Builders of small extrusion machines need a drive that turns a feed screw slowly and strongly, and reaches a commanded angle without a position sensor. The product is a planetary geared stepper motor. It bolts to the machine by its front face, with a keyed output shaft in front and a plain motor shaft end behind for a hand knob or an optional encoder.

We make motion components on our own lines, and will pay for tooling that the volume repays. We sell the motor frame in other products too, so motor and gearbox must part at a standard NEMA 23 face (pilot 38.1 × 1.6 mm, holes on a 47.14 mm square).

The drive works indoors, near dust, in any position, on a metal machine frame. A jam may occasionally stall it at full current. The machine supplies the driver and the stop circuit; no brake is wanted.

| Item | Target or limit |
|---|---|
| Volume | 20,000 a year |
| Reduction; full steps per motor turn | 50:1; 200 |
| Output torque | 25 N·m rated, 45 N·m at an occasional stall |
| Output speed | up to 20 rpm |
| Driver | 24 to 48 V DC, 2.8 A a phase |
| Shaft load | 80 N radial, 12 mm ahead of the mounting face; 30 N axial |
| Output play | 0.06 mm radial, 0.3 mm axial, 1.5° backlash |
| Room | 65 × 65 mm without leads; 140 mm behind the mounting face, rear shaft included |
| Mass | 1.7 kg at most |
| Surroundings; insulation | up to 40 °C; class B (130 °C) |
| Machine face | M5 screws on a 47.14 mm square; pilot 40 h7 × 2.5 mm |
| Output shaft | 14 h7, reaching 35 mm from the face; key 5 × 5 × 25 mm |
| Rear shaft | 8 mm diameter, 9.5 mm long |
| Encoder holes | M2.5: two 19 mm apart across the axis, two 21 mm apart and 15.5 mm above it |
| Leads | four, 22 AWG, 300 mm |
| Factory cost | 65 euros at most |

**Design reasoning**

**Fifty to one in one ring**

I start from the stall. If the gearing passes on 0.88 of the torque, 45 N·m at the output needs 45 / (50 × 0.88) = 1.02 N·m from the motor. The rated 25 N·m needs 0.57 N·m, at 1,000 rpm on the rotor.

A single planetary stage of 50:1 needs a ring with 49 times the sun's teeth. With a 12-tooth sun of module 0.4 that ring is 235 mm across, so I need two stages. Separate rings would let me choose each stage freely, but they cost a second broach and another joint to align. The cost aim settles it: both stages roll in one ring of 108 teeth, broached straight through. Two nearly equal stages then miss the ratio, since suns of 18 teeth give 7 × 7 = 49. Suns of 12 and 27 give 10 × 5 = 50 exactly.

The 10:1 stage goes first. At stall the output stage puts 45 / (3 × 0.0135 × 2) = 556 N on each sun mesh. Over 10.4 mm of face that is a contact stress of about 1,360 MPa with the 27-tooth sun. With the stages swapped, the 12-tooth sun would see about 1,870 MPa. Case-hardened 16MnCr5 is good for roughly 1,500 MPa, so suns and planets are hobbed in that steel. At 25 N·m the stress is about 1,000 MPa.

These sums assume that three planets share the load. The first carrier therefore has no bearing; it floats, centred by its own planets, and the second sun is pressed into it. Two thin discs within the ring's teeth keep the stages apart and hold the train in from behind. Three gaps of 0.2 mm along the train avoid selected shims there.

Planets run on bought needle bearings, because plain bushes would spend torque that the motor lacks. Their pins stand out from one side of each carrier. A second carrier plate would support both ends, but an output pin sees only about 185 MPa at its 7 mm shank in a stall, so I save the plate. Each pin's head keeps its planet and washers on.

**Getting the torque out**

The output shaft and its carrier are one forging in 42CrMo4, turned and ground. Counting only the 11 mm round left under the keyway, 45 N·m gives 172 MPa in shear. The shaft runs in a 6003 bearing in front and a 6903 behind, 12.5 mm apart. The 80 N load hangs 21 mm ahead of the front bearing's middle, so the rear one takes 80 × 21 / 12.5 = 134 N and the front one 214 N, a small part of their ratings. Two 6003s would add 3 mm of length for nothing.

The radial play limit rules out loose outer rings. Their seats are K7, and the flange is warmed to 80 °C for assembly. A 35 mm aluminium bore then opens by about 0.045 mm, and the rings slide in with no press force through the balls. A shim under the shaft circlip limits the axial play, and a lip seal sits flush in the pilot against dust.

The ring is the gearbox's outer wall, 56.6 mm round, and is screwed to flange and adapter. I don't want to rely on screw friction for the torque. Two 3 mm dowels on a 51 mm circle carry 45 / 0.051 = 882 N each, or 84 MPa on the 3.5 mm of flange that bears. The ring is turned from quenched and tempered hollow bar and nitrided after broaching, which needs no second quench and so keeps the teeth and dowel holes to size.

Flange, adapter and both motor caps have ribs, pockets and bosses that would be slow to mill. At 20,000 a year I die-cast them in A380, with draft everywhere and 0.5 mm of stock on the faces that are turned.

**A motor with a tenth of a millimetre to spare**

Two hundred steps a turn call for 50 rotor teeth. Two toothed cores, half a tooth pitch apart, enclose a ring magnet. Eight stator poles carry six teeth each. The stack is 32 mm long and the air gap 0.1 mm. Over two cores of 12 mm, 1.02 N·m asks for a mean shear of 22 kPa at the rotor's surface, which I take as plausible until it is measured.

So small a gap decides how the motor is built. The stator bore is honed as a stack, the rotor is ground on its journals, and both caps register in the stator bore. Each cap's register and bearing seat are on the same side, so they can be turned in one holding. A wave washer preloads the two 608 bearings. The laminations are stamped and interlock by dimples, which saves welding or riveting.

Each coil has 30 turns of 0.5 mm wire, and four in series make a phase. At 89 mm a turn that is 0.94 Ω, so two phases at 2.8 A lose 15 W. The insulators are glass-filled PA6, for class B. A small board joins the winding ends to the four leads, which leave through a rubber grommet that squeezes them and spares the solder joints.

To join the first sun to the motor shaft I consider a clamp, but it takes length and an access hole in the adapter. Instead the sun has a knurled shank pressed into the shaft. Its tips are 5.84 mm across, so the 8 mm front bearing passes over them afterwards.

**Building and parting it**

The output shaft, with planets and rear bearing, goes into the warm flange from behind. Front bearing, circlips, shim and seal follow from the front. The ring slides over the planets and is screwed on. Then come a disc, the first carrier, the grease, the second disc and the adapter. The motor is closed, magnetised and tested by itself, then fed in while turning until its sun meshes. For service, four M4 screws release it with its sun, and the other gears stay behind the second disc.

**Against the brief**

The model that follows doesn't yet settle full speed on a 24 V supply or warm play. Its release waits for the bearing seats, the sums and the buyer's two answers named below.

- **Volume:** met in the choice of processes, by casting, stamping and moulding the shapes that would be slow to machine.
- **Ratio and steps:** met, 50:1 and 10,000 full steps per output turn. A stall loses steps, and the machine must then find its zero again.
- **Torque:** the gear train carries 25 N·m, at 1,000 of roughly 1,500 MPa in contact and 309 / (10.4 × 0.4) × 4 = 297 of about 600 MPa at the tooth roots. An occasional stall at 45 N·m gives 1,360 and 535 MPa. That is still within these limits, which are for lasting load; a rare stall may exceed them, which leaves room for unequal sharing. It must not be homed against a hard stop. The motor's 1.02 N·m is to be tested.
- **Speed and driver:** missed at 24 V, to be tested at 48 V. The motor makes 1.02 / (√2 × 2.8) = 0.26 N·m per ampere, hence about 27 V of back-EMF at 1,000 rpm. A 24 V supply therefore misses full speed under rated load. Fewer turns are no cure, since at 2.8 A they cut the stall torque as much as the back-EMF, so I ask the buyer: may full speed under rated load be promised at 48 V only, with a lower speed at 24 V that the test has to find?
- **Shaft loads:** met, with 214 N on the worse bearing, rated for about 3,200 N at rest; the fixed front bearing takes the 30 N.
- **Play:** to be tested, and warm, because the aluminium seats grow away from the steel rings. At 40 K warmer that alone gives 2.7 × 0.014 + 1.7 × 0.012 = 0.058 mm at the radial load, of 0.06 allowed, so tighter or steel-lined seats must be designed. The axial tolerances are still to be added up. Tooth thinning alone gives about 0.3° of backlash; bearing clearance and tooth errors add to it.
- **Room:** met. It is 57 mm wide, 57.6 mm high over the grommet, and 125 mm long behind the face.
- **Mass:** estimated at about 1.5 kg, so within the limit; to be weighed.
- **Temperature:** to be tested. The wire carries 14 A/mm², and the 15 W grow to 21 W at 130 °C, so full current can hold only on a metal frame. Free in the air, the driver must halve the current at rest.
- **Dust and position:** dust is to be tested, behind the lip seal and rubber-sealed motor bearings; grease and preloaded bearings suit any position.
- **Faces, shafts, encoder holes and leads:** met at the given sizes, the NEMA 23 face included.
- **Cost:** not costed; it must be added up against 65 euros before release. The common ring, spur teeth, cast housings, interlocked stacks and single-sided carriers serve it.

The gearing does not lock itself, so a loaded screw can turn back when the current is off. With no brake wanted, I ask the buyer: may it?

design.py (build123d, millimetres) builds the pieces and their assembly, and ends with product, the parts list, where each made piece names the folder of its shop programs. Its other words: bodies: what moves as one, the first standing still; joins: how the copies of a body hold; joints: a tree, each at 0 in the pose drawn; couples: gears, screws, belts and cables; cables: drawn only; order: each copy with the way it comes from, and how far; show: about six seconds of the product at work; stands: false if it is held, hung or bolted down; mounted: what a wall, door or bench holds; planet: wheels on a carrier; in_place: wound, tied or threaded where it sits; yearly: how many are made in a year; spec: the ratings, loads, sizes and flows of such a product; drives: what moves each axis; tools: tool points with their payload; tolerances: datums, sizes and fits that matter, by piece. Part 1 of 2:

FILE: design.py
"""NEMA 23 hybrid stepper motor, dual shaft, with a two-stage 50:1 planetary gearbox.

Every piece is drawn about its own z axis, with +z toward the rear and +y up. In the product that axis is x,
and the mounting face of the output flange is x = 0.
"""
import math
from functools import cache

from build123d import *


# ---- Casting
STOCK = 0.5  # left on cast faces that are machined
DRAFT, CORE_DRAFT, BORE_DRAFT = 1.5, 3, 2.5  # degrees: outside, inside, and in a deep bore
SKIN_DRAFT = 1  # degrees, on the outer walls
SHUT_OFF = 3  # degrees, on the edges of a notch, where one half of a die or mould shuts on the other
CAST_R = 0.8  # inside corners
PIN_TIP_D = 3  # where two core pins meet in a screw hole
LEAD, EDGE = 0.3, 0.2  # lead-in chamfer of seats and spigots; broken edges
PLAY = 0.03  # comes off a spigot's diameter
RING_PRESS, SEAT_PRESS, PIN_PRESS, SEAL_PRESS = 0.005, 0.02, 0.03, 0.08  # interference: inner rings (k5), needle cups and dowels, pins, seal
RING_SLIP = 0.01  # H7: the rotor's outer rings slide in their seats, so that the wave washer can preload them
RING_GRIP = 0.005  # the middle of K7: the output's outer rings sit without play, and slide in while the flange is warm

# ---- Standard faces
NEMA_SQUARE, NEMA_PILOT_D, NEMA_PILOT_H, NEMA_HOLE_D = 47.14, 38.1, 1.6, 5  # NEMA 23 motor face
M4, M4_PITCH, M4_CLEAR, M4_HEAD_D, M4_HEAD_H, M4_KEY = 4, 0.7, 4.3, 7, 4, 3  # ISO 4762, close clearance hole
M3, M3_PITCH, M3_CLEAR, M3_HEAD_D, M3_HEAD_H = 3, 0.5, 3.4, 5.6, 2.4  # DIN 7985
M3_CAP_D, M3_CAP_H, M3_KEY = 5.5, 3, 2.5  # ISO 4762
M25, M25_PITCH = 2.5, 0.45
LOCK_T = 1.2  # DIN 7980

# ---- Gearbox housing
FRAME, FRAME_CORNER_D, FRAME_CORNER_R, FRAME_EDGE = 57, 75, 2, 0.3
AXIS_Z = FRAME / 2
NECK_D, NECK_R = 56.8, 1
FLANGE_T, FLANGE_L, MOUNT_HOLE_D, MOUNT_CHAMFER = 8.5, 15, 5.2, 0.5
PILOT_D, PILOT_H = 40, 2.5
RING_D, RING_L = 56.6, 36
ADAPTER_NECK, ADAPTER_L = 4.5, 10.5
BOLT_CIRCLE, SINK_D, SINK_DEPTH = 51, 7.8, 4.4
RING_THREAD_DEPTH, RING_DRILL_DEPTH = 8, 10.5
SPIGOT_D, SPIGOT_H, SPIGOT_GAP = 45, 1.2, 0.15  # of the flange, in the ring
TAIL_D, SEAM = 54, 0.1  # the ring's turned-down tail centres the adapter's skirt, and bears on its floor
TAIL_CIRCLE, TAIL_SINK_D, TAIL_SINK_DEPTH = 49, 6.2, 3.2  # of the adapter's M3 screws
# ISO 2338. Two dowels take the ring's torque into the flange, 880 N each at stall even without friction; a third clocks the adapter
DOWEL_D, DOWEL_L, DOWEL_OUT, DOWEL_ROOM, REAM_STOCK = 3, 10, 4, 0.5, 0.2
DOWEL_BAND = 0.018  # the ring's reamed holes may be so much over their size, and still grip an m6 dowel
FLANGE_BOSS_D = 37  # round the rear output bearing
FLANGE_POCKETS = dict(circle=46.4, width=6.8, arc=52, count=4, start=0)  # cored between the screws
FLANGE_POCKET_FLOOR, DOWEL_BOSS_D = 5, 6.4
ADAPTER_POCKETS, ADAPTER_POCKET_DEPTH = dict(circle=47.5, width=4, arc=11, count=8, start=22.5), 2.7
ADAPTER_X = FLANGE_L + RING_L
MOTOR_X = ADAPTER_X + ADAPTER_L

# ---- Output shaft, its seal and bearings
SHAFT_D, SHAFT_OUT, SHAFT_CHAMFER, SHAFT_FILLET, JOURNAL_D, JOURNAL_X = 14, 35, 0.5, 0.5, 17, -3.5
CENTRE_D, CENTRE_PILOT_D, CENTRE_DEPTH, STUB_CENTRE_D = 4.25, 2, 4.5, 2.4  # 60 degree centre holes; DIN 332 B 2 x 6.3 in the output shaft
CENTRE_GUARD_D = 6.3  # its 120 degree protecting cone
CENTRE_SUNK = (CENTRE_GUARD_D - CENTRE_D) / 2 * math.tan(math.radians(30))
KEY_W, KEY_L, KEY_DEPTH, KEY_FROM_TIP, KEY_EDGE = 5, 25, 3, 4, 0.3  # DIN 6885 A
KEYWAY_W = KEY_W - 0.03  # P9
OUTPUT_TURN = 20  # the key leans this far from the top
SEAL_D, SEAL_W, SEAL_LEAD, SEAL_TURN = 35, 5, 0.5, 20
SEAL_PANEL, SEAL_PANEL_DEPTH, SEAL_RIBS, SEAL_RIB_W = (23.5, 30), 0.3, 8, 0.5
TRACK_D = 16.95  # h11; below the bearing seats, so that the inner rings pass without scoring it
# The front bearing locates the shaft and the rear one floats; 12.5 apart, they reach their static rating at 1000 N on the middle of the key
FIXED_BEARING = dict(bore=JOURNAL_D, inner=22.8, outer=SEAL_D, width=10, ball=4.8)  # 6003
FLOATING_BEARING = dict(bore=JOURNAL_D, inner=21.2, outer=30, width=7, ball=3.5)  # 6903
SHAFT_CLIP_T, SHAFT_GROOVE_D, SHAFT_GROOVE_W = 1, 16.2, 1.1  # DIN 471
BORE_CLIP_T, BORE_GROOVE_D, BORE_GROOVE_W = 1.5, 37, 1.6  # DIN 472
SHIM_D, SHIM_T = 24, 0.2  # DIN 988
SPACER_D, SPACER_BORE, SPACER_L = 21, 17.1, 4
FIXED_SEAT_D, FLOATING_SEAT_D = FIXED_BEARING["outer"] - RING_GRIP, FLOATING_BEARING["outer"] - RING_GRIP
JOURNAL_GROUND_D = JOURNAL_D + RING_PRESS
SEAL_X, BORE_CLIP_X = -PILOT_H, SEAL_W - PILOT_H
BEARING_1_X = BORE_CLIP_X + BORE_CLIP_T
SPACER_X = BEARING_1_X + FIXED_BEARING["width"]
BEARING_2_X = SPACER_X + SPACER_L
SHOULDER_X = BEARING_2_X + FLOATING_BEARING["width"]
BOSS_SHORT = 0.5  # the boss ends so far short of the rear bearing's face, clear of the output carrier
FLANGE_BOSS_END = SHOULDER_X - BOSS_SHORT
SHOULDER_D, SHOULDER_H = 19.5, 0.3
SHAFT_CLIP_X = BEARING_1_X - SHIM_T - SHAFT_CLIP_T

# ---- Gearing: both stages roll in one ring; (1 + 108/12) x (1 + 108/27) = 50
MODULE, PRESSURE_ANGLE, BACKLASH = 0.4, 20, 0.03
RING_TEETH, RING_SHIFT, RING_BORE = 108, -0.3, 42.3
RING_TIP_ROOM = 0.05  # the ring's flanks run on so far past the planets' tips, which keeps those off the rounded roots
PLANETS = 3
SUN_1, PLANET_1 = dict(teeth=12, shift=0.3), dict(teeth=48, shift=-0.3, width=6.4, bore=10)
SUN_2, PLANET_2 = dict(teeth=27, shift=0.3), dict(teeth=40, shift=-0.05, width=10.4, bore=12)
ORBIT_1, ORBIT_2 = 12, 13.5
RATIO_1, RATIO_2 = 1 + RING_TEETH / SUN_1["teeth"], 1 + RING_TEETH / SUN_2["teeth"]
SUN_LEAD = 0.5
# The needles run on the pins, which are hard and ground h6. Each is pressed in to its shoulder, and its head keeps planet and washers on.
PIN_1, PIN_2 = dict(d=6, shank=5, head=8), dict(d=8, shank=7, head=10)
PIN_HEAD_H, PIN_LEAD, PLANET_PLAY = 1, 0.4, 0.1
SUNK = 0.2  # pins and second sun end so far short of a carrier's far face
NEEDLES_1 = dict(bore=PIN_1["d"], outer=PLANET_1["bore"], width=6, count=12)  # HK0606, sunk 0.2 below each face
NEEDLES_2 = dict(bore=PIN_2["d"], outer=PLANET_2["bore"], width=10, count=15)  # HK0810, likewise
NEEDLE_D, CUP_WALL = 1.5, 0.5
WASHER_T, WASHER_1_D, WASHER_2_D, WASHER_PLAY = 0.3, 13, 14, 0.15
DISC_D, DISC_BORE, DISC_T = 41.8, 12.5, 0.3  # both discs lie within the ring's teeth, which centre them; the adapter's floor backs the rear one
FLOAT = 0.2  # in each of three gaps along the gear train; 0.2 to 1.4 in all at the limits of size, so it needs no shim
CARRIER_2_D, CARRIER_2_T, CARRIER_2_X = 40, 6, SHOULDER_X + SHOULDER_H
CARRIER_1_D, CARRIER_1_T = 35, 4
SPLINE_D, SPLINE_BORE, SPLINE_PRESS = 11.2, 10.4, 0.04  # the second sun's teeth, turned down
SHANK_D, SHANK_L, SHANK_PRESS, RELIEF_W, RELIEF_DEPTH = 3.5, 10, 0.01, 0.7, 0.1  # of the first sun; its ground end centres it
# A hard, straight knurl (DIN 82 RAA 0.4) cuts into the motor shaft and carries the torque. Its crests rise to 3.7; it is drawn as its blank
KNURL_BLANK_D, KNURL_PITCH, KNURL_L = 3.52, 0.4, 5
RACE_1_L, RACE_2_L = [gear["width"] + 2 * WASHER_T + PLANET_PLAY for gear in (PLANET_1, PLANET_2)]
CARRIER_2_END = CARRIER_2_X + CARRIER_2_T
PLANET_2_X = CARRIER_2_END + WASHER_T
DISC_1_X = CARRIER_2_END + RACE_2_L + PIN_HEAD_H + FLOAT
CARRIER_1_X = DISC_1_X + DISC_T + FLOAT
CARRIER_1_END = CARRIER_1_X + CARRIER_1_T
PLANET_1_X = CARRIER_1_END + WASHER_T
DISC_2_X = CARRIER_1_END + RACE_1_L + PIN_HEAD_H + FLOAT
RING_END_X = DISC_2_X + DISC_T
SUN_1_L, SUN_2_L = 7.6, CARRIER_1_X - PLANET_2_X
CARRIER_1_TURN = 180 / SUN_2["teeth"] + RATIO_2 * OUTPUT_TURN  # as drawn, a gap of each sun faces a tooth of its planets
ROTOR_TURN = 180 / SUN_1["teeth"] + RATIO_1 * CARRIER_1_TURN

# ---- Motor housing
MOTOR_W, CAP_L, STACK_L = 56.4, 11, 32
SCALLOP_R, MOTOR_EDGE_R, EAR_T, EAR_R, CAP_EDGE_R = 5.2, 2, 5, 4, 0.6
TIE_PITCH, TIE_NOTCH_W, TIE_NOTCH_DEPTH, TIE_L = (50.5, 31.5), 6.4, 3, 45
STUB_L, REAR_HOLE_D = 9.5, 11
ENCODER_SPAN, READER_SPAN, READER_UP = 19, 21, 15.5  # M2.5 holes for an optional encoder
ENCODER_BOSS_D, READER_BOSS_H = 5, 3
ENCODER_THREAD_DEPTH, ENCODER_DRILL_DEPTH = 3.1, 3.8  # all four are blind, so that no screw reaches the bearing or the coils
CAP_ROOM, FRONT_ROOM_DEPTH, REAR_ROOM_DEPTH = 25.9, 6.5, 9  # octagonal room for the coil ends
REGISTER_H, BOSS_GROOVE_CIRCLE, BOSS_GROOVE_W, BOSS_GROOVE_DEPTH = 1.8, 29, 2.8, 7
FRONT_HOLE_D, HOLLOW_D, HOLLOW_R, HOLLOW_FLOOR = 11, 18.4, 1.2, 8.5  # the hollow is cored behind the rear bearing, round two encoder bosses
STATOR_X = MOTOR_X + CAP_L
REAR_CAP_X = STATOR_X + STACK_L
REAR_X = REAR_CAP_X + CAP_L

# ---- Stator and rotor
SHEET_T, DIMPLE_D, DIMPLE_H, DIMPLE_PRESS, TIE_HOLE_D = 0.5, 1.5, 0.25, 0.02, 3.3
STATOR_BORE, AIR_GAP, POLES, POLE_TEETH, ROTOR_TEETH = 35, 0.1, 8, 6, 50
POLE_W, SHOE_BACK, YOKE_IN, SLOT_CORNER, SLOT_MOUTH, SLOT_R = 5.5, 19.5, 24.8, 25.6, 1.8, 0.3
TOOTH_GAP, STATOR_GAP_DEPTH, ROTOR_GAP_DEPTH = 1.3, 0.9, 1.1
STATOR_DIMPLE_AT = (26, 11)
ROTOR_D, CORE_L, ROTOR_DIMPLES, ROTOR_DIMPLE_CIRCLE = STATOR_BORE - 2 * AIR_GAP, 12, 5, 25
ROTOR_BORE, ROTOR_FLAT, CORE_PRESS = 9, 4.1, 0.04  # the flat, so far from the axis, carries the torque and clocks both cores
CORE_OFFSET = 180 / ROTOR_TEETH  # the teeth stand half of this off the flat, and the front core is turned over
MAGNET_D, MAGNET_BORE, MAGNET_T = 30, 9.2, 3
MOTOR_SHAFT_D, SHANK_HOLE_DEPTH, COLLAR_D, COLLAR_L = 8, 12, 10.8, 1.5  # the rear core and the rear bearing are pressed against the collar
MOTOR_BEARING = dict(bore=MOTOR_SHAFT_D, inner=12.5, outer=22, width=7, ball=4)  # 608
MOTOR_SEAT_D = MOTOR_BEARING["outer"] + RING_SLIP
ROTOR_SPACER_D, ROTOR_SPACER_BORE, ROTOR_SPACER_L = 11.5, 8.2, 2
WAVE_D, WAVE_BORE, WAVE_T, WAVE_H = 21.6, 17.8, 0.3, 1.2  # in the front cap; 2.06 high when free, 30 N at this fitted height
PRELOAD_SHIM_D, PRELOAD_SHIM_BORE, PRELOAD_SHIM_T = 21, 15, 0.3  # DIN 988; picked from 0.1 to 0.5 to give that height
STATOR_SHEETS, CORE_SHEETS = round(STACK_L / SHEET_T), round(CORE_L / SHEET_T)
ROTOR_L = 2 * CORE_L + MAGNET_T
ROTOR_X = STATOR_X + (STACK_L - ROTOR_L) / 2
MAGNET_X = ROTOR_X + CORE_L
FRONT_BEARING_X = ROTOR_X - ROTOR_SPACER_L - MOTOR_BEARING["width"]
REAR_BEARING_X = ROTOR_X + ROTOR_L + COLLAR_L
WAVE_X = FRONT_BEARING_X - WAVE_H
FRONT_SEAT_DEPTH, REAR_SEAT_DEPTH = STATOR_X - WAVE_X + PRELOAD_SHIM_T, REAR_BEARING_X + MOTOR_BEARING["width"] - REAR_CAP_X
MOTOR_SHAFT_X = PLANET_1_X + SUN_1_L
MOTOR_SHAFT_L = REAR_X + STUB_L - MOTOR_SHAFT_X

# ---- Winding: five nested layers of six turns of 0.5 wire a coil, 89 a turn, four coils in series: 0.94 ohm a phase
LINER_T, LINER_L, LINER_PLAY, LINER_DRAFT = 0.8, 15.7, 0.1, 0.5
LINER_R, LINER_OUTER_R = LINER_T / 2, 1.5 * LINER_T  # inside and outside corners
LINER_INSET = LINER_PLAY + LINER_T
LINER_MOUTH, MOUTH_CORE_L = SLOT_MOUTH + 2 * LINER_PLAY, 6.5  # the mouth is so wide at the liner's tip, and widens toward the end plate
PAD_H, PAD_W, PAD_L, PAD_SLOPE = 0.2, 4.6, 5, 45  # a pad on each pole lifts the liners' root fillets off the stator's edges
END_PLATE_T, RIM_OUT, RIM_H, TAB_IN = PAD_H + LINER_T, 25.2, 3.6, 19.1
PEG_D, PEG_H, PEG_CIRCLE, BOARD_HOLE_D = 1.2, 1.3, 51, 1.5
COIL_BUILD, COIL_ROWS, WIRE_D = 2.5, 6, 0.5
COIL_GAP = LINER_INSET + (LINER_L + PAD_H) * math.tan(math.radians(LINER_DRAFT))
COIL_MIDDLE = (SHOE_BACK + YOKE_IN) / 2
BOARD_T, BOARD_IN, BOARD_OUT, BOARD_W, BOARD_H, BOARD_R = 0.8, 18.7, 25.2, 28, 9.7, 0.6
LEAD_PADS, TAIL_PADS = [(1.3, 21.2), (5, 20.6)], [(12, 21), (11.5, 17.4)]  # on the +x half; mirrored
FILM_T, FILM_OUT, FILM_BORE, FILM_GAP = 0.25, 24.4, 38.8, 0.3
BOARD_X = REAR_CAP_X + RIM_H

# ---- Leads and grommet
LEAD_D = 1.6  # 22 AWG; 300 long, drawn shorter
GROMMET_W, GROMMET_L, GROMMET_T, GROMMET_R = 11.5, 10, 1, 0.6
GROMMET_HOLE = 0.9 * 2 * LEAD_D  # square: it squeezes the four leads by a tenth, and keeps a pull off their solder joints
NOTCH_W, GROMMET_NECK, BARB, BARB_L, BARB_T = 7.5, 2.8, 1, 3.5, 1
GROMMET_SEAT = MOTOR_W / 2 - 0.1
LEAD_WAY = [(-0.7, 0.7, 48), (4, 1.5, 85)]  # offsets along and across the motor, and height over its axis
GROMMET_X = REAR_X - GROMMET_L / 2

BASE = (Align.CENTER, Align.CENTER, Align.MIN)
NEMA_HOLES = [(a * NEMA_SQUARE / 2, b * NEMA_SQUARE / 2) for a, b in ((1, 1), (-1, 1), (-1, -1), (1, -1))]
TIE_HOLES = [(a * TIE_PITCH[0] / 2, b * TIE_PITCH[1] / 2) for a, b in ((1, 1), (-1, 1), (-1, -1), (1, -1))]
ENCODER_HOLES = [(a * ENCODER_SPAN / 2, 0) for a in (1, -1)]
READER_HOLES = [(a * READER_SPAN / 2, READER_UP) for a in (1, -1)]
STATOR_DIMPLES = [(a * u, b * v) for u, v in (STATOR_DIMPLE_AT, STATOR_DIMPLE_AT[::-1]) for a in (1, -1) for b in (1, -1)]


def polar(r, angle):
    return r * math.cos(math.radians(angle)), r * math.sin(math.radians(angle))


def circle_of(diameter, count, start=0):
    return [polar(diameter / 2, start + 360 * k / count) for k in range(count)]


def lean(depth, angle):
    return depth * math.tan(math.radians(angle))


BOLT_HOLES, FLANGE_DOWELS = circle_of(BOLT_CIRCLE, 4, 45), circle_of(BOLT_CIRCLE, 2)
TAIL_HOLES, TAIL_DOWEL = circle_of(TAIL_CIRCLE, 4, 45), polar(TAIL_CIRCLE / 2, 0)
PEGS = circle_of(PEG_CIRCLE, POLES, 180 / POLES)
BOARD_HOLES = PEGS[1:3]


# ---- Sketches and tool bodies that several pieces share
def rounded(points, plane=Plane.XY):
    """A polygon; a third number rounds that corner."""
    with BuildSketch() as sketch:
        Polygon(*[p[:2] for p in points], align=None)
        for x, y, radius in [p for p in points if len(p) == 3]:
            fillet(sketch.vertices().sort_by_distance((x, y, 0))[0], radius)
    return plane * sketch.sketch


def section(points):
    """Half a turned section, from (radius, z) points."""
    return rounded(points, Plane.XZ)


def disc(diameter, bore=0):
    with BuildSketch() as sketch:
        Circle(diameter / 2)
        if bore:
            Circle(bore / 2, mode=Mode.SUBTRACT)
    return sketch.sketch


def octagon(half_width, radius=0):
    with BuildSketch() as sketch:
        RegularPolygon(half_width, POLES, major_radius=False, rotation=180 / POLES)
        if radius:
            fillet(sketch.vertices(), radius)
    return sketch.sketch


def kidneys(circle, width, arc, count, start):
    """Curved pockets, with ribs between them."""
    with BuildSketch() as sketch:
        for middle in [start + 360 * k / count for k in range(count)]:
            SlotArc(Edge.make_circle(circle / 2, start_angle=middle - arc / 2, end_angle=middle + arc / 2), width)
    return sketch.sketch


def drafted(sketch, z0, z1, angle, edge=0):
    """The sketch drawn from z0 to z1, narrowing by the draft angle; edge rounds the far end."""
    up = Vector(0, 0, z1 - z0)
    solids = []
    for face in sketch.faces():
        solid = Solid.extrude(Pos(0, 0, z0) * face, up)
        walls = [f for f in solid.faces() if abs(f.normal_at().Z) < 0.5]
        solid = solid.draft(walls, Plane((0, 0, z0), z_dir=up), angle)
        solids.append(solid.fillet(edge, solid.faces().sort_by(Axis((0, 0, 0), up))[-1].edges()) if edge else solid)
    return Compound(solids)


def hole(diameter, z0, z1, chamfer=0.0, point=0):
    """A hole from its mouth at z0 to z1, with a lead-in, and the cone of a drill with that point angle."""
    way, r = math.copysign(1, z1 - z0), diameter / 2
    mouth = [(r + chamfer, z0), (r, z0 + way * chamfer)] if chamfer else [(r, z0)]
    tip = z1 + way * lean(r, 90 - point / 2) if point else z1
    return Solid.revolve(section([(0, z0), *mouth, (r, z1), (0, tip)]).face(), 360, Axis.Z)


def dowel_hole(diameter, z0, way, depth):
    """Blind; reamed past the end of a dowel that goes so deep, and drilled past the reamer."""
    reamed = z0 + way * (depth + DOWEL_ROOM)
    return hole(diameter, z0, reamed, EDGE) + hole(DOWEL_D - REAM_STOCK, z0, reamed + way * DOWEL_ROOM, point=140)


def spigot(diameter, z0, z1):
    """The turned outline of a spigot that stands from z0 to z1, from its end to its root."""
    r, way = diameter / 2, math.copysign(1, z1 - z0)
    return [(r - LEAD, z1), (r, z1 - way * LEAD), (r, z0)]


def seat(diameter, z0, z1):
    """The turned outline of a seat, from its mouth at z0 to its floor."""
    r, way = diameter / 2, math.copysign(1, z1 - z0)
    return [(r + LEAD, z0), (r, z0 + way * LEAD), (r, z1)]


def beyond(outline, z):
    """All that lies between a turned outline and the plane z: what the lathe takes off."""
    return section([*outline, (outline[-1][0], z), (outline[0][0], z)])


def cast_spigot(diameter, z0, z1):
    """The section of a spigot as cast on the face z0, with its stock, draft and root fillet."""
    r, way = diameter / 2 + STOCK, math.copysign(1, z1 - z0)
    foot = [(0, z0 - way), (r + 2 * CAST_R, z0 - way), (r + 2 * CAST_R, z0), (r, z0, CAST_R)]
    return section([*foot, (r - lean(abs(z1 - z0), DRAFT), z1), (0, z1)])


def screw_core(face, parting, end):
    """The core pins of a counterbored screw hole; they meet in the parting plane."""
    floor, r, tip = face + math.copysign(SINK_DEPTH, end - face), SINK_D / 2 - STOCK, PIN_TIP_D / 2
    taper = lambda z0, z1: lean(abs(z1 - z0), CORE_DRAFT)
    outline = [(r, face), (r - taper(face, floor), floor, CAST_R), (tip + taper(floor, parting), floor), (tip, parting), (tip + taper(parting, end), end)]
    return Solid.revolve(section([(0, face), *outline, (0, end)]).face(), 360, Axis.Z)


def centre_hole(z, way, diameter):
    return [(0, z + way * lean(diameter / 2, 60)), (diameter / 2, z)]


def guarded_centre(z, way):
    return [*centre_hole(z + way * CENTRE_SUNK, way, CENTRE_D), (CENTRE_GUARD_D / 2, z)]


def frame_outline():
    with BuildSketch() as sketch:
        Rectangle(FRAME, FRAME)
        Circle(FRAME_CORNER_D / 2, mode=Mode.INTERSECT)
        fillet(sketch.vertices(), FRAME_CORNER_R)
    return sketch.sketch


def motor_corners():
    """The motor's square, scalloped round the four mounting screws."""
    half, wall = MOTOR_W / 2, NEMA_SQUARE / 2 - SCALLOP_R
    corner = [(half, wall, MOTOR_EDGE_R), (wall, wall, SCALLOP_R), (wall, half, MOTOR_EDGE_R)]
    return [(x * c - y * s, x * s + y * c, r) for c, s in ((1, 0), (0, 1), (-1, 0), (0, -1)) for x, y, r in corner]


def neck(z0, z1):
    """The round neck on a square plate whose face is z0; its root fillet runs out over the plate's sides."""
    way, r = math.copysign(1, z1 - z0), NECK_D / 2
    foot = [(0, z0 - way), (r + 2 * NECK_R, z0 - way), (r + 2 * NECK_R, z0), (r, z0, NECK_R)]
    with BuildPart() as part:
        revolve(section([*foot, (r - lean(abs(z1 - z0), SKIN_DRAFT), z1), (0, z1)]), Axis.Z)
        add(drafted(frame_outline(), z0, z1, SKIN_DRAFT), mode=Mode.INTERSECT)
    return part.part


def frame_plate(z0, z1):
    """The square plate, from the parting line at z0 to its machining stock at z1."""
    with BuildPart() as part:
        add(drafted(frame_outline(), z0, z1, SKIN_DRAFT))
        chamfer(part.faces().sort_by(Axis((0, 0, 0), (0, 0, z1 - z0)))[-1].edges(), STOCK + FRAME_EDGE)
    return part.part


# ---- Involute teeth
def tip_radius(gear):
    return MODULE * (gear["teeth"] / 2 + 1 + gear["shift"])


def root_radius(gear):
    return MODULE * (gear["teeth"] / 2 - 1.25 + gear["shift"])


def flank(gear, thinning, inner, outer, steps=4):
    """Points (radius, degrees from the tooth's middle) up one flank."""
    alpha = math.radians(PRESSURE_ANGLE)
    pitch = MODULE * gear["teeth"] / 2
    base = pitch * math.cos(alpha)
    thickness = MODULE * (math.pi / 2 + 2 * gear["shift"] * math.tan(alpha)) - thinning
    involute = lambda a: math.tan(a) - a
    radii = [inner + (outer - inner) * k / steps for k in range(steps + 1)]
    return [(r, math.degrees(thickness / 2 / pitch + involute(alpha) - involute(math.acos(min(base / r, 1))))) for r in radii]


def toothed(gear, side, crown=0):
    """The outline of a wheel whose teeth have that flank, one tooth on +x; crown rounds their tips so far beyond it."""
    (root, foot), (tip, land), pitch = side[0], side[-1], 360 / gear["teeth"]
    edges = []
    for middle in [k * pitch for k in range(gear["teeth"])]:
        edges += [
            Edge.make_spline([Vector(polar(r, middle - a)) for r, a in side]),
            Edge.make_three_point_arc(*[polar(r, middle + a) for r, a in ((tip, -land), (tip + crown, 0), (tip, land))]),
            Edge.make_spline([Vector(polar(r, middle + a)) for r, a in side[::-1]]),
            Edge.make_three_point_arc(*[polar(root, middle + a) for a in (foot, pitch / 2, pitch - foot)]),
        ]
    return Face(Wire(edges))


def gear_outline(gear):
    return toothed(gear, flank(gear, BACKLASH, root_radius(gear), tip_radius(gear)))


RING = dict(teeth=RING_TEETH, shift=RING_SHIFT)
RING_GAP, RING_ROOT = flank(RING, -BACKLASH, RING_BORE / 2, tip_radius(RING) + RING_TIP_ROOM, 3), MODULE / 4  # each gap ends in one full round, so deep
SPLINE_GAP = flank(SUN_2, BACKLASH, SPLINE_BORE / 2, (SPLINE_D - SPLINE_PRESS) / 2, 2)  # it fits on the major diameter


# ---- Output flange: origin in its mounting face
@cache
def flange_casting():
    top = FLANGE_L + SPIGOT_H + STOCK
    with BuildPart() as pockets:  # their cores; two leave a boss for a dowel against the rim
        add(drafted(kidneys(**FLANGE_POCKETS), top, FLANGE_POCKET_FLOOR, CORE_DRAFT, CAST_R))
        with Locations(*FLANGE_DOWELS):
            add(drafted(disc(DOWEL_BOSS_D), FLANGE_POCKET_FLOOR - 1, FLANGE_L + STOCK, DRAFT), mode=Mode.SUBTRACT)
    with BuildPart() as casting:
        add(frame_plate(FLANGE_T, -STOCK))
        add(neck(FLANGE_T, FLANGE_L + STOCK))
        revolve(cast_spigot(PILOT_D, -STOCK, -PILOT_H - STOCK), Axis.Z)
        add(drafted(disc(SPIGOT_D + 2 * STOCK), FLANGE_L + STOCK, FLANGE_L + SPIGOT_H + STOCK, DRAFT))
        add(drafted(disc(FLANGE_BOSS_D + 2 * STOCK), FLANGE_L + SPIGOT_H + STOCK, FLANGE_BOSS_END + STOCK, DRAFT))
        add(pockets.part, mode=Mode.SUBTRACT)
        with Locations(*BOLT_HOLES):
            add(screw_core(-STOCK, FLANGE_T, FLANGE_L + STOCK), mode=Mode.SUBTRACT)
        with Locations(*NEMA_HOLES):
            add(drafted(disc(MOUNT_HOLE_D - STOCK), -STOCK, FLANGE_T, CORE_DRAFT), mode=Mode.SUBTRACT)
        add(drafted(disc(SEAL_D - STOCK), -PILOT_H - STOCK, SPACER_X - STOCK, BORE_DRAFT, CAST_R), mode=Mode.SUBTRACT)  # cored bore, drawn from both sides
        add(drafted(disc(FLOATING_BEARING["outer"] - STOCK), FLANGE_BOSS_END + STOCK, SPACER_X - STOCK, CORE_DRAFT), mode=Mode.SUBTRACT)
    return casting.part


SWING = FRAME_CORNER_D / 2 + 1
FLANGE_FRONT = [(0, -PILOT_H), *spigot(PILOT_D - PLAY / 2, 0, -PILOT_H), (SWING, 0)]
FLANGE_REAR = [
    (0, FLANGE_BOSS_END), *spigot(FLANGE_BOSS_D, FLANGE_L + SPIGOT_H, FLANGE_BOSS_END),
    *spigot(SPIGOT_D - PLAY, FLANGE_L, FLANGE_L + SPIGOT_H), (FRAME / 2 + 1, FLANGE_L)]
BORE_GROOVE_X = BORE_CLIP_X - (BORE_GROOVE_W - BORE_CLIP_T) / 2


def make_output_flange():
    with BuildPart() as flange:
        add(flange_casting())
        revolve(beyond(FLANGE_FRONT, -PILOT_H - 1), Axis.Z, mode=Mode.SUBTRACT)
        revolve(beyond(FLANGE_REAR, FLANGE_BOSS_END + 1), Axis.Z, mode=Mode.SUBTRACT)
        add(hole(FIXED_SEAT_D, SEAL_X, SPACER_X, LEAD), mode=Mode.SUBTRACT)  # one bore for seal and front bearing
        add(hole(FLOATING_SEAT_D, FLANGE_BOSS_END, SPACER_X, LEAD), mode=Mode.SUBTRACT)
        add(hole(BORE_GROOVE_D, BORE_GROOVE_X, BORE_GROOVE_X + BORE_GROOVE_W), mode=Mode.SUBTRACT)
        with Locations(*NEMA_HOLES):
            add(hole(MOUNT_HOLE_D, FLANGE_T, 0, MOUNT_CHAMFER), mode=Mode.SUBTRACT)
        with Locations(*BOLT_HOLES):
            add(hole(SINK_D, 0, SINK_DEPTH, EDGE), mode=Mode.SUBTRACT)
            add(hole(M4_CLEAR, 0, FLANGE_L), mode=Mode.SUBTRACT)
        with Locations(*FLANGE_DOWELS):
            add(dowel_hole(DOWEL_D + PLAY, FLANGE_L, -1, DOWEL_OUT), mode=Mode.SUBTRACT)
    return flange.part


# ---- Ring housing: origin in its front face
RING_RECESS, RING_END = SPIGOT_H + SPIGOT_GAP, RING_END_X - FLANGE_L
RING_OUTLINE = [
    (RING_D / 2 - EDGE, 0), (RING_D / 2, EDGE), (RING_D / 2, RING_L - SEAM - EDGE), (RING_D / 2 - EDGE, RING_L - SEAM),
    *spigot(TAIL_D - PLAY, RING_L - SEAM, RING_END)[::-1]]


def make_ring_housing():
    with BuildPart() as ring:
        revolve(section([(0, 0), *RING_OUTLINE, (0, RING_END)]), Axis.Z)
        add(hole(SPIGOT_D, 0, RING_RECESS, EDGE), mode=Mode.SUBTRACT)
        for face, way, screws, thread, pitch, dowels in ((0, 1, BOLT_HOLES, M4, M4_PITCH, FLANGE_DOWELS), (RING_END, -1, TAIL_HOLES, M3, M3_PITCH, [TAIL_DOWEL])):
            with Locations(*screws):
                add(hole(thread, face, face + way * RING_THREAD_DEPTH), mode=Mode.SUBTRACT)
                add(hole(thread - pitch, face, face + way * RING_DRILL_DEPTH, point=140), mode=Mode.SUBTRACT)
            with Locations(*dowels):
                add(dowel_hole(DOWEL_D - SEAT_PRESS, face, way, DOWEL_L - DOWEL_OUT), mode=Mode.SUBTRACT)
        extrude(toothed(RING, RING_GAP, RING_ROOT), amount=RING_END, mode=Mode.SUBTRACT)
    return ring.part


# ---- Adapter: origin in the end of its skirt. Both bores are cut from the skirt's side, so that the motor's sun stands on the ring's axis.
SKIRT_DEPTH = RING_END_X - ADAPTER_X
CAST_FLOOR_Z = SKIRT_DEPTH - STOCK
ADAPTER_FRONT, ADAPTER_REAR = [(0, 0), (FRAME / 2 + 1, 0)], [(0, ADAPTER_L), (SWING, ADAPTER_L)]


@cache
def adapter_casting():
    rear = ADAPTER_L + STOCK
    with BuildPart() as casting:
        add(frame_plate(ADAPTER_NECK, rear))
        add(neck(ADAPTER_NECK, -STOCK))
        add(drafted(disc(TAIL_D - 2 * STOCK), -STOCK, CAST_FLOOR_Z, CORE_DRAFT, CAST_R), mode=Mode.SUBTRACT)
        add(drafted(disc(NEMA_PILOT_D - 2 * STOCK), rear, CAST_FLOOR_Z, CORE_DRAFT), mode=Mode.SUBTRACT)
        add(drafted(kidneys(**ADAPTER_POCKETS), rear, ADAPTER_L - ADAPTER_POCKET_DEPTH, CORE_DRAFT, CAST_R), mode=Mode.SUBTRACT)
        with Locations(*TAIL_HOLES):
            add(drafted(disc(TAIL_SINK_D - 2 * STOCK), rear, ADAPTER_L - TAIL_SINK_DEPTH + STOCK, CORE_DRAFT, CAST_R), mode=Mode.SUBTRACT)
        with Locations(*[(x, y, ADAPTER_NECK) for x, y in NEMA_HOLES]):  # cast countersinks, where the motor's screws come through
            Cone(M4 / 2 + LEAD, M4 / 4, M4 / 4 + LEAD, align=BASE, mode=Mode.SUBTRACT)
    return casting.part


def make_adapter():
    with BuildPart() as adapter:
        add(adapter_casting())
        revolve(beyond(ADAPTER_FRONT, -1), Axis.Z, mode=Mode.SUBTRACT)
        revolve(beyond(ADAPTER_REAR, ADAPTER_L + 1), Axis.Z, mode=Mode.SUBTRACT)
        add(hole(TAIL_D, 0, SKIRT_DEPTH, LEAD), mode=Mode.SUBTRACT)
        add(hole(NEMA_PILOT_D, ADAPTER_L, 0, LEAD), mode=Mode.SUBTRACT)  # NEMA 23 pilot, H7
        with Locations(*NEMA_HOLES):
            add(hole(M4, ADAPTER_L, ADAPTER_NECK), mode=Mode.SUBTRACT)
        with Locations(*TAIL_HOLES):
            add(hole(TAIL_SINK_D, ADAPTER_L, ADAPTER_L - TAIL_SINK_DEPTH, EDGE), mode=Mode.SUBTRACT)
            add(hole(M3_CLEAR, ADAPTER_L, SKIRT_DEPTH), mode=Mode.SUBTRACT)
        with Locations(TAIL_DOWEL):
            add(hole(DOWEL_D + 0.1, ADAPTER_L, SKIRT_DEPTH), mode=Mode.SUBTRACT)
    return adapter.part


# ---- Output shaft, in one piece with the output carrier: origin in the mounting face
SHAFT_GROOVE_X = SHAFT_CLIP_X + SHAFT_CLIP_T - SHAFT_GROOVE_W
KEY_X = KEY_FROM_TIP + KEY_L / 2 - SHAFT_OUT
SHAFT_OUTLINE = [
    (SHAFT_D / 2 - SHAFT_CHAMFER, -SHAFT_OUT), (SHAFT_D / 2, SHAFT_CHAMFER - SHAFT_OUT), (SHAFT_D / 2, JOURNAL_X, SHAFT_FILLET),
    (JOURNAL_D / 2 - SEAL_LEAD, JOURNAL_X), (TRACK_D / 2, JOURNAL_X + 2 * SEAL_LEAD),
    (TRACK_D / 2, SHAFT_GROOVE_X), (JOURNAL_GROUND_D / 2, SHAFT_GROOVE_X + SHAFT_GROOVE_W), (JOURNAL_GROUND_D / 2, SHOULDER_X),
    (SHOULDER_D / 2, SHOULDER_X), (SHOULDER_D / 2, CARRIER_2_X),
    (CARRIER_2_D / 2 - LEAD, CARRIER_2_X), (CARRIER_2_D / 2, CARRIER_2_X + LEAD),
    (CARRIER_2_D / 2, CARRIER_2_END - LEAD), (CARRIER_2_D / 2 - LEAD, CARRIER_2_END)]


def make_output_shaft():
    with BuildPart() as shaft:
        revolve(section([*guarded_centre(-SHAFT_OUT, 1), *SHAFT_OUTLINE, *guarded_centre(CARRIER_2_END, -1)[::-1]]), Axis.Z)
        for end, way in ((-SHAFT_OUT, 1), (CARRIER_2_END, -1)):
            add(hole(CENTRE_PILOT_D, end, end + way * CENTRE_DEPTH, point=140), mode=Mode.SUBTRACT)
        with BuildSketch(Plane.XY.offset(SHAFT_GROOVE_X)):
            add(disc(JOURNAL_D + 1, SHAFT_GROOVE_D))
        extrude(amount=SHAFT_GROOVE_W, mode=Mode.SUBTRACT)
        with BuildSketch(Plane((0, SHAFT_D / 2 - KEY_DEPTH, KEY_X), x_dir=(0, 0, 1), z_dir=(0, 1, 0))):
            SlotOverall(KEY_L, KEYWAY_W)  # DIN 6885 keyway
        extrude(amount=KEY_W, mode=Mode.SUBTRACT)
        with PolarLocations(ORBIT_2, PLANETS):
            add(hole(PIN_2["shank"] - PIN_PRESS, CARRIER_2_END, CARRIER_2_X, EDGE), mode=Mode.SUBTRACT)
    return shaft.part


# ---- Gears and first carrier: origins in their front faces
def planet(gear):
    with BuildPart() as wheel:
        extrude(gear_outline(gear), amount=gear["width"])
        for face in (0, gear["width"]):
            add(hole(gear["bore"] - SEAT_PRESS, face, gear["width"] / 2, LEAD), mode=Mode.SUBTRACT)
    return wheel.part


def make_input_planet():
    return planet(PLANET_1)


def make_output_planet():
    return planet(PLANET_2)


SUN_1_OUTLINE = [  # the tips are chamfered to find their way between the planets
    (tip_radius(SUN_1) - SUN_LEAD, 0), (tip_radius(SUN_1), SUN_LEAD), (tip_radius(SUN_1), SUN_1_L),
    (KNURL_BLANK_D / 2, SUN_1_L), (KNURL_BLANK_D / 2, SUN_1_L + KNURL_L - LEAD),
    *spigot(SHANK_D + SHANK_PRESS, SUN_1_L + KNURL_L, SUN_1_L + SHANK_L)[::-1]]
SUN_2_OUTLINE = [
    (tip_radius(SUN_2) - SUN_LEAD, 0), (tip_radius(SUN_2), SUN_LEAD), (tip_radius(SUN_2), SUN_2_L),
    *spigot(SPLINE_D, SUN_2_L, SUN_2_L + CARRIER_1_T - SUNK)[::-1]]


def sun(gear, outline):
    length = outline[-1][1]
    with BuildPart() as pinion:
        revolve(section([(0, 0), *outline, (0, length)]), Axis.Z)
        with BuildSketch():
            Circle(tip_radius(gear) + 1)
            add(toothed(gear, flank(gear, BACKLASH, root_radius(gear), tip_radius(gear) + MODULE / 4)), mode=Mode.SUBTRACT)
        extrude(amount=length, mode=Mode.SUBTRACT)
    return pinion.part


def make_first_sun():
    with BuildPart() as pinion:
        add(sun(SUN_1, SUN_1_OUTLINE))
        with BuildSketch(Plane.XY.offset(SUN_1_L)):  # run-out of the knurl
            add(disc(SHANK_D + 1, SHANK_D - 2 * RELIEF_DEPTH))
        extrude(amount=RELIEF_W, mode=Mode.SUBTRACT)
    return pinion.part


def make_second_sun():
    return sun(SUN_2, SUN_2_OUTLINE)


def make_first_carrier():
    with BuildPart() as carrier:
        Cylinder(CARRIER_1_D / 2, CARRIER_1_T, align=BASE)
        chamfer(carrier.edges().filter_by(GeomType.CIRCLE), LEAD)
        extrude(toothed(SUN_2, SPLINE_GAP), amount=CARRIER_1_T, mode=Mode.SUBTRACT)
        with PolarLocations(ORBIT_1, PLANETS):
            add(hole(PIN_1["shank"] - PIN_PRESS, CARRIER_1_T, 0, EDGE), mode=Mode.SUBTRACT)
    return carrier.part


def pin_outline(size, carrier_t, race_l):
    """From the tip of the shank to the top of the head; the shoulder is z = 0."""
    tip, shank, race, head, top = SUNK - carrier_t, size["shank"] / 2, size["d"] / 2, size["head"] / 2, race_l + PIN_HEAD_H
    return [(shank - lean(PIN_LEAD, 15), tip), (shank, tip + PIN_LEAD), (shank, 0), (race, 0), (race, race_l), (head, race_l), (head, top - EDGE), (head - EDGE, top)]


PIN_1_OUTLINE, PIN_2_OUTLINE = pin_outline(PIN_1, CARRIER_1_T, RACE_1_L), pin_outline(PIN_2, CARRIER_2_T, RACE_2_L)


def planet_pin(outline):
    with BuildPart() as pin:
        revolve(section([(0, outline[0][1]), *outline, (0, outline[-1][1])]), Axis.Z)
    return pin.part


def make_input_pin():
    return planet_pin(PIN_1_OUTLINE)


def make_output_pin():
    return planet_pin(PIN_2_OUTLINE)


def flat_ring(diameter, bore, thickness):
    with BuildPart() as ring:
        extrude(disc(diameter, bore), amount=thickness)
    return ring.part


def make_input_washer():
    return flat_ring(WASHER_1_D, PIN_1["d"] + WASHER_PLAY, WASHER_T)


def make_output_washer():
    return flat_ring(WASHER_2_D, PIN_2["d"] + WASHER_PLAY, WASHER_T)


def make_separator_disc():
    return flat_ring(DISC_D, DISC_BORE, DISC_T)


def make_bearing_spacer():
    return flat_ring(SPACER_D, SPACER_BORE, SPACER_L)


# ---- Motor caps: origins in the faces that meet the stator, +z away from it
def cap_room(depth):
    """The cored room for the coil ends."""
    return drafted(octagon(CAP_ROOM, MOTOR_EDGE_R), -STOCK, depth, CORE_DRAFT, CAST_R)


def cap_boss(room_depth):
    """The boss that holds the bearing and registers in the stator's bore."""
    tip, r = -REGISTER_H - STOCK, STATOR_BORE / 2 + STOCK
    root = r + lean(room_depth - tip, CORE_DRAFT)
    foot = [(root, room_depth, CAST_R), (root + 2 * CAST_R, room_depth), (root + 2 * CAST_R, room_depth + 1), (0, room_depth + 1)]
    return section([(0, tip), (r, tip), *foot])


def cap_cores(seat_depth, hole_d, end):
    """The sections of the cored bearing seat with the shaft hole, and of the groove that thins the boss."""
    tip, r, floor = -REGISTER_H - STOCK, MOTOR_BEARING["outer"] / 2 - STOCK, seat_depth - STOCK
    bore = [(0, tip), (r, tip), (r - lean(floor - tip, CORE_DRAFT), floor, CAST_R), (hole_d / 2 + lean(end - floor, CORE_DRAFT), floor), (hole_d / 2, end), (0, end)]
    middle, half, bottom = BOSS_GROOVE_CIRCLE / 2, BOSS_GROOVE_W / 2, tip + BOSS_GROOVE_DEPTH
    low = half - lean(BOSS_GROOVE_DEPTH, CORE_DRAFT)
    groove = [(middle - half, tip), (middle + half, tip), (middle + low, bottom, CAST_R), (middle - low, bottom, CAST_R)]
    return section(bore), section(groove)


CAP_INSIDE = [(0, -REGISTER_H), *spigot(STATOR_BORE - PLAY, 0, -REGISTER_H), (SWING, 0)]
EAR_Z = CAP_L - EAR_T
FRONT_CAP_FACE = [(0, CAP_L + NEMA_PILOT_H), *spigot(NEMA_PILOT_D - PLAY / 2, CAP_L, CAP_L + NEMA_PILOT_H), (SWING + 2, CAP_L)]


@cache
def front_cap_casting():
    face, end = CAP_L + STOCK, CAP_L + NEMA_PILOT_H + STOCK
    with BuildSketch() as ears:
        RectangleRounded(MOTOR_W, MOTOR_W, EAR_R)
    with BuildSketch() as notches:  # for the heads of the tie screws, open to the side
        for x, y in TIE_HOLES:
            with Locations((x + math.copysign(TIE_NOTCH_W / 2, x), y)):
                SlotOverall(2 * TIE_NOTCH_W, TIE_NOTCH_W)
    with BuildPart() as casting:
        add(drafted(rounded(motor_corners()), EAR_Z, -STOCK, SKIN_DRAFT))
        with Locations((0, 0, EAR_Z)):  # an oversize plate, so that the root fillet runs out over the ears' sides
            Box(2 * MOTOR_W, 2 * MOTOR_W, EAR_T, align=BASE)
        fillet(casting.faces().filter_by(Axis.Z).sort_by(Axis.Z)[1].inner_wires().edges(), CAST_R)
        add(drafted(ears.sketch, EAR_Z, -STOCK, SKIN_DRAFT), mode=Mode.INTERSECT)
        add(drafted(ears.sketch, EAR_Z, face, SKIN_DRAFT))
        add(drafted(disc(NEMA_PILOT_D + 2 * STOCK), face, end, DRAFT))
        add(drafted(notches.sketch, face, CAP_L - TIE_NOTCH_DEPTH, CORE_DRAFT), mode=Mode.SUBTRACT)
        add(cap_room(FRONT_ROOM_DEPTH), mode=Mode.SUBTRACT)
        revolve(cap_boss(FRONT_ROOM_DEPTH), Axis.Z)
        for core in cap_cores(FRONT_SEAT_DEPTH, FRONT_HOLE_D, end):
            revolve(core, Axis.Z, mode=Mode.SUBTRACT)
    return casting.part


def make_front_cap():
    with BuildPart() as cap:
        add(front_cap_casting())
        revolve(beyond(CAP_INSIDE, -REGISTER_H - 1), Axis.Z, mode=Mode.SUBTRACT)
        revolve(beyond(FRONT_CAP_FACE, CAP_L + NEMA_PILOT_H + 1), Axis.Z, mode=Mode.SUBTRACT)
        add(hole(MOTOR_SEAT_D, -REGISTER_H, FRONT_SEAT_DEPTH, LEAD), mode=Mode.SUBTRACT)
        with Locations(*NEMA_HOLES):
            add(hole(NEMA_HOLE_D, CAP_L, EAR_Z), mode=Mode.SUBTRACT)
        with Locations(*TIE_HOLES):
            add(hole(M3_CLEAR, 0, CAP_L), mode=Mode.SUBTRACT)
    return cap.part


def grommet_notch():
    """Its core, which stands out beyond the cap's wall."""
    with BuildSketch() as notch:
        with Locations((0, MOTOR_W / 2)):
            Rectangle(NOTCH_W, NOTCH_W)
    return drafted(notch.sketch, -STOCK, REAR_ROOM_DEPTH, SHUT_OFF)


@cache
def rear_cap_casting():
    with BuildSketch() as bosses:
        with Locations(*READER_HOLES):
            Circle(ENCODER_BOSS_D / 2)
    with BuildSketch() as hollow:
        Circle(HOLLOW_D / 2)
        with Locations(*ENCODER_HOLES):
            Circle(ENCODER_BOSS_D / 2, mode=Mode.SUBTRACT)
        fillet(hollow.vertices().filter_by(lambda v: abs(v.Y) > 1), HOLLOW_R)
    with BuildPart() as casting:
        add(drafted(rounded(motor_corners()), -STOCK, CAP_L, SKIN_DRAFT, CAP_EDGE_R))
        add(cap_room(REAR_ROOM_DEPTH), mode=Mode.SUBTRACT)
        add(grommet_notch(), mode=Mode.SUBTRACT)
        revolve(cap_boss(REAR_ROOM_DEPTH), Axis.Z)
        add(drafted(bosses.sketch, REAR_ROOM_DEPTH, REAR_ROOM_DEPTH - READER_BOSS_H, CORE_DRAFT))
        for core in cap_cores(REAR_SEAT_DEPTH, REAR_HOLE_D, CAP_L):
            revolve(core, Axis.Z, mode=Mode.SUBTRACT)
        add(drafted(hollow.sketch, REAR_SEAT_DEPTH - STOCK, HOLLOW_FLOOR, CORE_DRAFT, CAST_R), mode=Mode.SUBTRACT)
    return casting.part


def make_rear_cap():
    with BuildPart() as cap:
        add(rear_cap_casting())
        revolve(beyond(CAP_INSIDE, -REGISTER_H - 1), Axis.Z, mode=Mode.SUBTRACT)
        add(hole(MOTOR_SEAT_D, -REGISTER_H, REAR_SEAT_DEPTH, LEAD), mode=Mode.SUBTRACT)
        with Locations(*TIE_HOLES):
            add(hole(M3, CAP_L, 0, EDGE), mode=Mode.SUBTRACT)
        with Locations(*ENCODER_HOLES, *READER_HOLES):
            add(hole(M25, CAP_L, CAP_L - ENCODER_THREAD_DEPTH, EDGE), mode=Mode.SUBTRACT)
            add(hole(M25 - M25_PITCH, CAP_L, CAP_L - ENCODER_DRILL_DEPTH, point=140), mode=Mode.SUBTRACT)
    return cap.part


# ---- Laminations: origins in their undersides; the dimples' pegs point to +z and grip in the next sheet
def slot_corners(inset=0, mouth=SLOT_MOUTH, radius=SLOT_R):
    """One winding slot about +x, between two poles, with its mouth reaching into the bore."""
    c, s = polar(1, 180 / POLES)
    back, side, yoke = SHOE_BACK + inset, POLE_W / 2 + inset, YOKE_IN - inset
    along_pole = [(back, (back * s - mouth / 2) / c), (back, side), (yoke, side), (yoke, (SLOT_CORNER - inset - yoke * c) / s)]
    half = [(STATOR_BORE / 2 - 1, -mouth / 2), *[(u * c + v * s, v * c - u * s, *([radius] if radius else [])) for u, v in along_pole]]
    return half + [(x, -y, *r) for x, y, *r in half[::-1]]


SLOT_ANGLES = [180 / POLES + 360 * k / POLES for k in range(POLES)]
STATOR_GAP_ANGLES = [360 * (p / POLES + (k - POLE_TEETH / 2 + 1) / ROTOR_TEETH) for p in range(POLES) for k in range(POLE_TEETH - 1)]
ROTOR_GAP_ANGLES = [90 + CORE_OFFSET / 2 + 360 * k / ROTOR_TEETH for k in range(ROTOR_TEETH)]
ROTOR_DIMPLE_PLACES = circle_of(ROTOR_DIMPLE_CIRCLE, ROTOR_DIMPLES)


def turned_by(angles):
    return Locations(*[Rot(0, 0, angle) for angle in angles])

@cache
def stator_face():
    with BuildSketch() as sheet:
        add(rounded(motor_corners()))
        Circle(STATOR_BORE / 2, mode=Mode.SUBTRACT)
        with turned_by(SLOT_ANGLES):
            add(rounded(slot_corners()), mode=Mode.SUBTRACT)
        with turned_by(STATOR_GAP_ANGLES), Locations((STATOR_BORE / 2 + STATOR_GAP_DEPTH - TOOTH_GAP, 0)):
            SlotOverall(2 * TOOTH_GAP, TOOTH_GAP, mode=Mode.SUBTRACT)
        with Locations(*TIE_HOLES):
            Circle(TIE_HOLE_D / 2, mode=Mode.SUBTRACT)
    return sheet.sketch


def dimpled(face, places):
    with BuildPart() as sheet:
        extrude(face, amount=SHEET_T)
        with Locations(*places):
            Cylinder((DIMPLE_D + DIMPLE_PRESS) / 2, SHEET_T + DIMPLE_H, align=BASE)
            Cylinder(DIMPLE_D / 2, DIMPLE_H, align=BASE, mode=Mode.SUBTRACT)
    return sheet.part


def pierced(face, places):
    """The last sheet of a stack has holes in place of dimples, so that the stack parts from the next one and ends flat."""
    with BuildPart() as sheet:
        extrude(face, amount=SHEET_T)
        with Locations(*places):
            Cylinder(DIMPLE_D / 2, SHEET_T, align=BASE, mode=Mode.SUBTRACT)
    return sheet.part


def make_stator_lamination():
    return dimpled(stator_face(), STATOR_DIMPLES)


def make_stator_end_lamination():
    return pierced(stator_face(), STATOR_DIMPLES)


def rotor_bore():
    with BuildSketch() as bore:
        Circle(ROTOR_BORE / 2)
        split(bisect_by=Plane.XZ.offset(-ROTOR_FLAT))
    return bore.sketch


@cache
def rotor_face():
    with BuildSketch() as sheet:
        Circle(ROTOR_D / 2)
        add(rotor_bore(), mode=Mode.SUBTRACT)
        with turned_by(ROTOR_GAP_ANGLES), Locations((ROTOR_D / 2 - ROTOR_GAP_DEPTH + TOOTH_GAP, 0)):
            SlotOverall(2 * TOOTH_GAP, TOOTH_GAP, mode=Mode.SUBTRACT)
    return sheet.sketch


def make_rotor_lamination():
    return dimpled(rotor_face(), ROTOR_DIMPLE_PLACES)


def make_rotor_end_lamination():
    return pierced(rotor_face(), ROTOR_DIMPLE_PLACES)


# ---- Motor shaft: origin in its front end
MOTOR_JOURNAL_D, CORE_SEAT_D, SHAFT_FLAT = MOTOR_SHAFT_D + RING_PRESS, ROTOR_BORE + CORE_PRESS, ROTOR_FLAT + CORE_PRESS / 2
COLLAR_Z = ROTOR_X + ROTOR_L - MOTOR_SHAFT_X
CORE_SEAT_Z = COLLAR_Z - ROTOR_L + EDGE  # it ends just inside the front core, which the spacer bears on
MOTOR_SHAFT_FRONT = [*spigot(MOTOR_JOURNAL_D, CORE_SEAT_Z, 0), *spigot(CORE_SEAT_D, COLLAR_Z, CORE_SEAT_Z), (COLLAR_D / 2, COLLAR_Z)]
MOTOR_SHAFT_REAR = [*spigot(MOTOR_JOURNAL_D, COLLAR_Z + COLLAR_L, MOTOR_SHAFT_L), (COLLAR_D / 2, COLLAR_Z + COLLAR_L)]


def make_motor_shaft():
    with BuildPart() as shaft:
        revolve(section([(0, 0), *MOTOR_SHAFT_FRONT, *MOTOR_SHAFT_REAR[::-1], *centre_hole(MOTOR_SHAFT_L, -1, STUB_CENTRE_D)[::-1]]), Axis.Z)
        with Locations((0, SHAFT_FLAT, 0)):
            Box(COLLAR_D, COLLAR_D, COLLAR_Z, align=(Align.CENTER, Align.MIN, Align.MIN), mode=Mode.SUBTRACT)
        add(hole(SHANK_D, 0, SHANK_HOLE_DEPTH, LEAD, point=140), mode=Mode.SUBTRACT)
    return shaft.part


def make_rotor_spacer():
    return flat_ring(ROTOR_SPACER_D, ROTOR_SPACER_BORE, ROTOR_SPACER_L)


# ---- Insulator: origin in the stator's end face, the slot liners reach to -z
def liner_outline():
    """It follows the slot about +x, and is closed until its mouth is cut."""
    mouth, *corners = slot_corners(LINER_PLAY, 0, LINER_OUTER_R)[1:-2]
    return rounded([mouth[:2], *corners])


def winding_room():
    """The channel between rim and tabs and the insides of all liners: a ring that straddles each pole."""
    inset, half = LINER_INSET - lean(RIM_H - PAD_H, LINER_DRAFT), POLE_W / 2 + LINER_INSET
    top, foot = half - lean(LINER_T, LINER_DRAFT), half + lean(LINER_L + PAD_H, LINER_DRAFT)
    saddle = [(-foot, -LINER_L), (foot, -LINER_L), (top, END_PLATE_T, LINER_OUTER_R), (-top, END_PLATE_T, LINER_OUTER_R)]
    with BuildSketch() as ring:
        add(octagon(YOKE_IN - inset))
        RegularPolygon(SLOT_CORNER - inset, POLES, major_radius=False, mode=Mode.INTERSECT)
        add(octagon(SHOE_BACK + inset), mode=Mode.SUBTRACT)
    with BuildPart() as room:
        add(drafted(ring.sketch, RIM_H, -LINER_L, LINER_DRAFT))
        with PolarLocations(SHOE_BACK, POLES):
            add(Solid.extrude(rounded(saddle, Plane.YZ).face(), (YOKE_IN - SHOE_BACK, 0, 0)), mode=Mode.SUBTRACT)
        floors = room.faces().filter_by_position(Axis.Z, PAD_H + EDGE, END_PLATE_T + EDGE).filter_by(Axis.Z)
        fillet(floors.edges().group_by(SortBy.LENGTH)[-1], LINER_R)  # they run on down the liners
    return room.part


def liner_mouth():
    """The way in for the winding needle."""
    with BuildSketch() as mouth:
        with Locations((SHOE_BACK + LINER_INSET, 0)):
            Rectangle(MOUTH_CORE_L, LINER_MOUTH + 2 * lean(RIM_H + LINER_L, SHUT_OFF))
    return drafted(mouth.sketch, RIM_H, -LINER_L, SHUT_OFF)


def make_insulator():
    with BuildSketch() as pads:
        with PolarLocations(COIL_MIDDLE, POLES):
            Rectangle(PAD_L, PAD_W)
    with BuildPart() as insulator:
        add(drafted(octagon(RIM_OUT), PAD_H, RIM_H, LINER_DRAFT))
        with turned_by(SLOT_ANGLES):
            add(drafted(liner_outline(), PAD_H, -LINER_L, LINER_DRAFT))
        underside = insulator.faces().filter_by(Axis.Z).group_by(Axis.Z)[1][0]
        fillet(underside.inner_wires().edges(), LINER_R)
        add(drafted(pads.sketch, PAD_H, 0, PAD_SLOPE))
        add(drafted(disc(2 * TAB_IN), RIM_H, 0, LINER_DRAFT), mode=Mode.SUBTRACT)
        add(winding_room(), mode=Mode.SUBTRACT)
        with turned_by(SLOT_ANGLES):
            add(liner_mouth(), mode=Mode.SUBTRACT)
        with Locations(*[(x, y, RIM_H) for x, y in PEGS]):  # they guide the crossovers, and two locate the board
            Cylinder(PEG_D / 2, PEG_H, align=BASE)
        chamfer(insulator.faces().group_by(Axis.Z)[-1].edges(), EDGE)
    return insulator.part


def make_coil():
    """The wound wire, on the pole at +x; origin in the middle of the stack."""
    wide, long, row = POLE_W + 2 * COIL_GAP, STACK_L + 2 * END_PLATE_T, (YOKE_IN - SHOE_BACK - 2 * COIL_GAP) / COIL_ROWS
    with BuildPart() as turn:
        with BuildSketch(Plane.YZ.offset(SHOE_BACK + COIL_GAP)):
            RectangleRounded(wide + 2 * COIL_BUILD, long + 2 * COIL_BUILD, LINER_OUTER_R + COIL_BUILD)
        extrude(amount=row)
        chamfer(turn.faces().filter_by(Axis.X).edges(), row / 4)
    with BuildPart() as coil:
        with Locations(*[(k * row, 0, 0) for k in range(COIL_ROWS)]):
            add(turn.part)
        with BuildSketch(Plane.YZ):
            RectangleRounded(wide, long, LINER_OUTER_R)
        extrude(amount=YOKE_IN, mode=Mode.SUBTRACT)
        ends = coil.faces().filter_by(Axis.X).sort_by(Axis.X)
        chamfer(ends[0].inner_wires().edges() + ends[-1].inner_wires().edges(), LINER_R)
    return coil.part


def board_outline():
    with BuildSketch() as outline:
        add(octagon(BOARD_OUT))
        with Locations((0, BOARD_OUT)):
            Rectangle(BOARD_W, 2 * BOARD_H, mode=Mode.INTERSECT)
        Circle(BOARD_IN, mode=Mode.SUBTRACT)
        fillet(outline.vertices(), BOARD_R)
    return outline.sketch


def make_junction_board():
    with BuildPart() as board:
        extrude(board_outline(), amount=BOARD_T)
        with Locations(*BOARD_HOLES):
            Cylinder(BOARD_HOLE_D / 2, BOARD_T, align=BASE, mode=Mode.SUBTRACT)
    return board.part


def make_insulating_film():
    with BuildPart() as film:
        with BuildSketch():
            add(octagon(FILM_OUT, MOTOR_EDGE_R))
            Circle(FILM_BORE / 2, mode=Mode.SUBTRACT)
            with Locations(*READER_HOLES):
                Circle(ENCODER_BOSS_D / 2 + FILM_GAP, mode=Mode.SUBTRACT)
        extrude(amount=FILM_T)
    return film.part
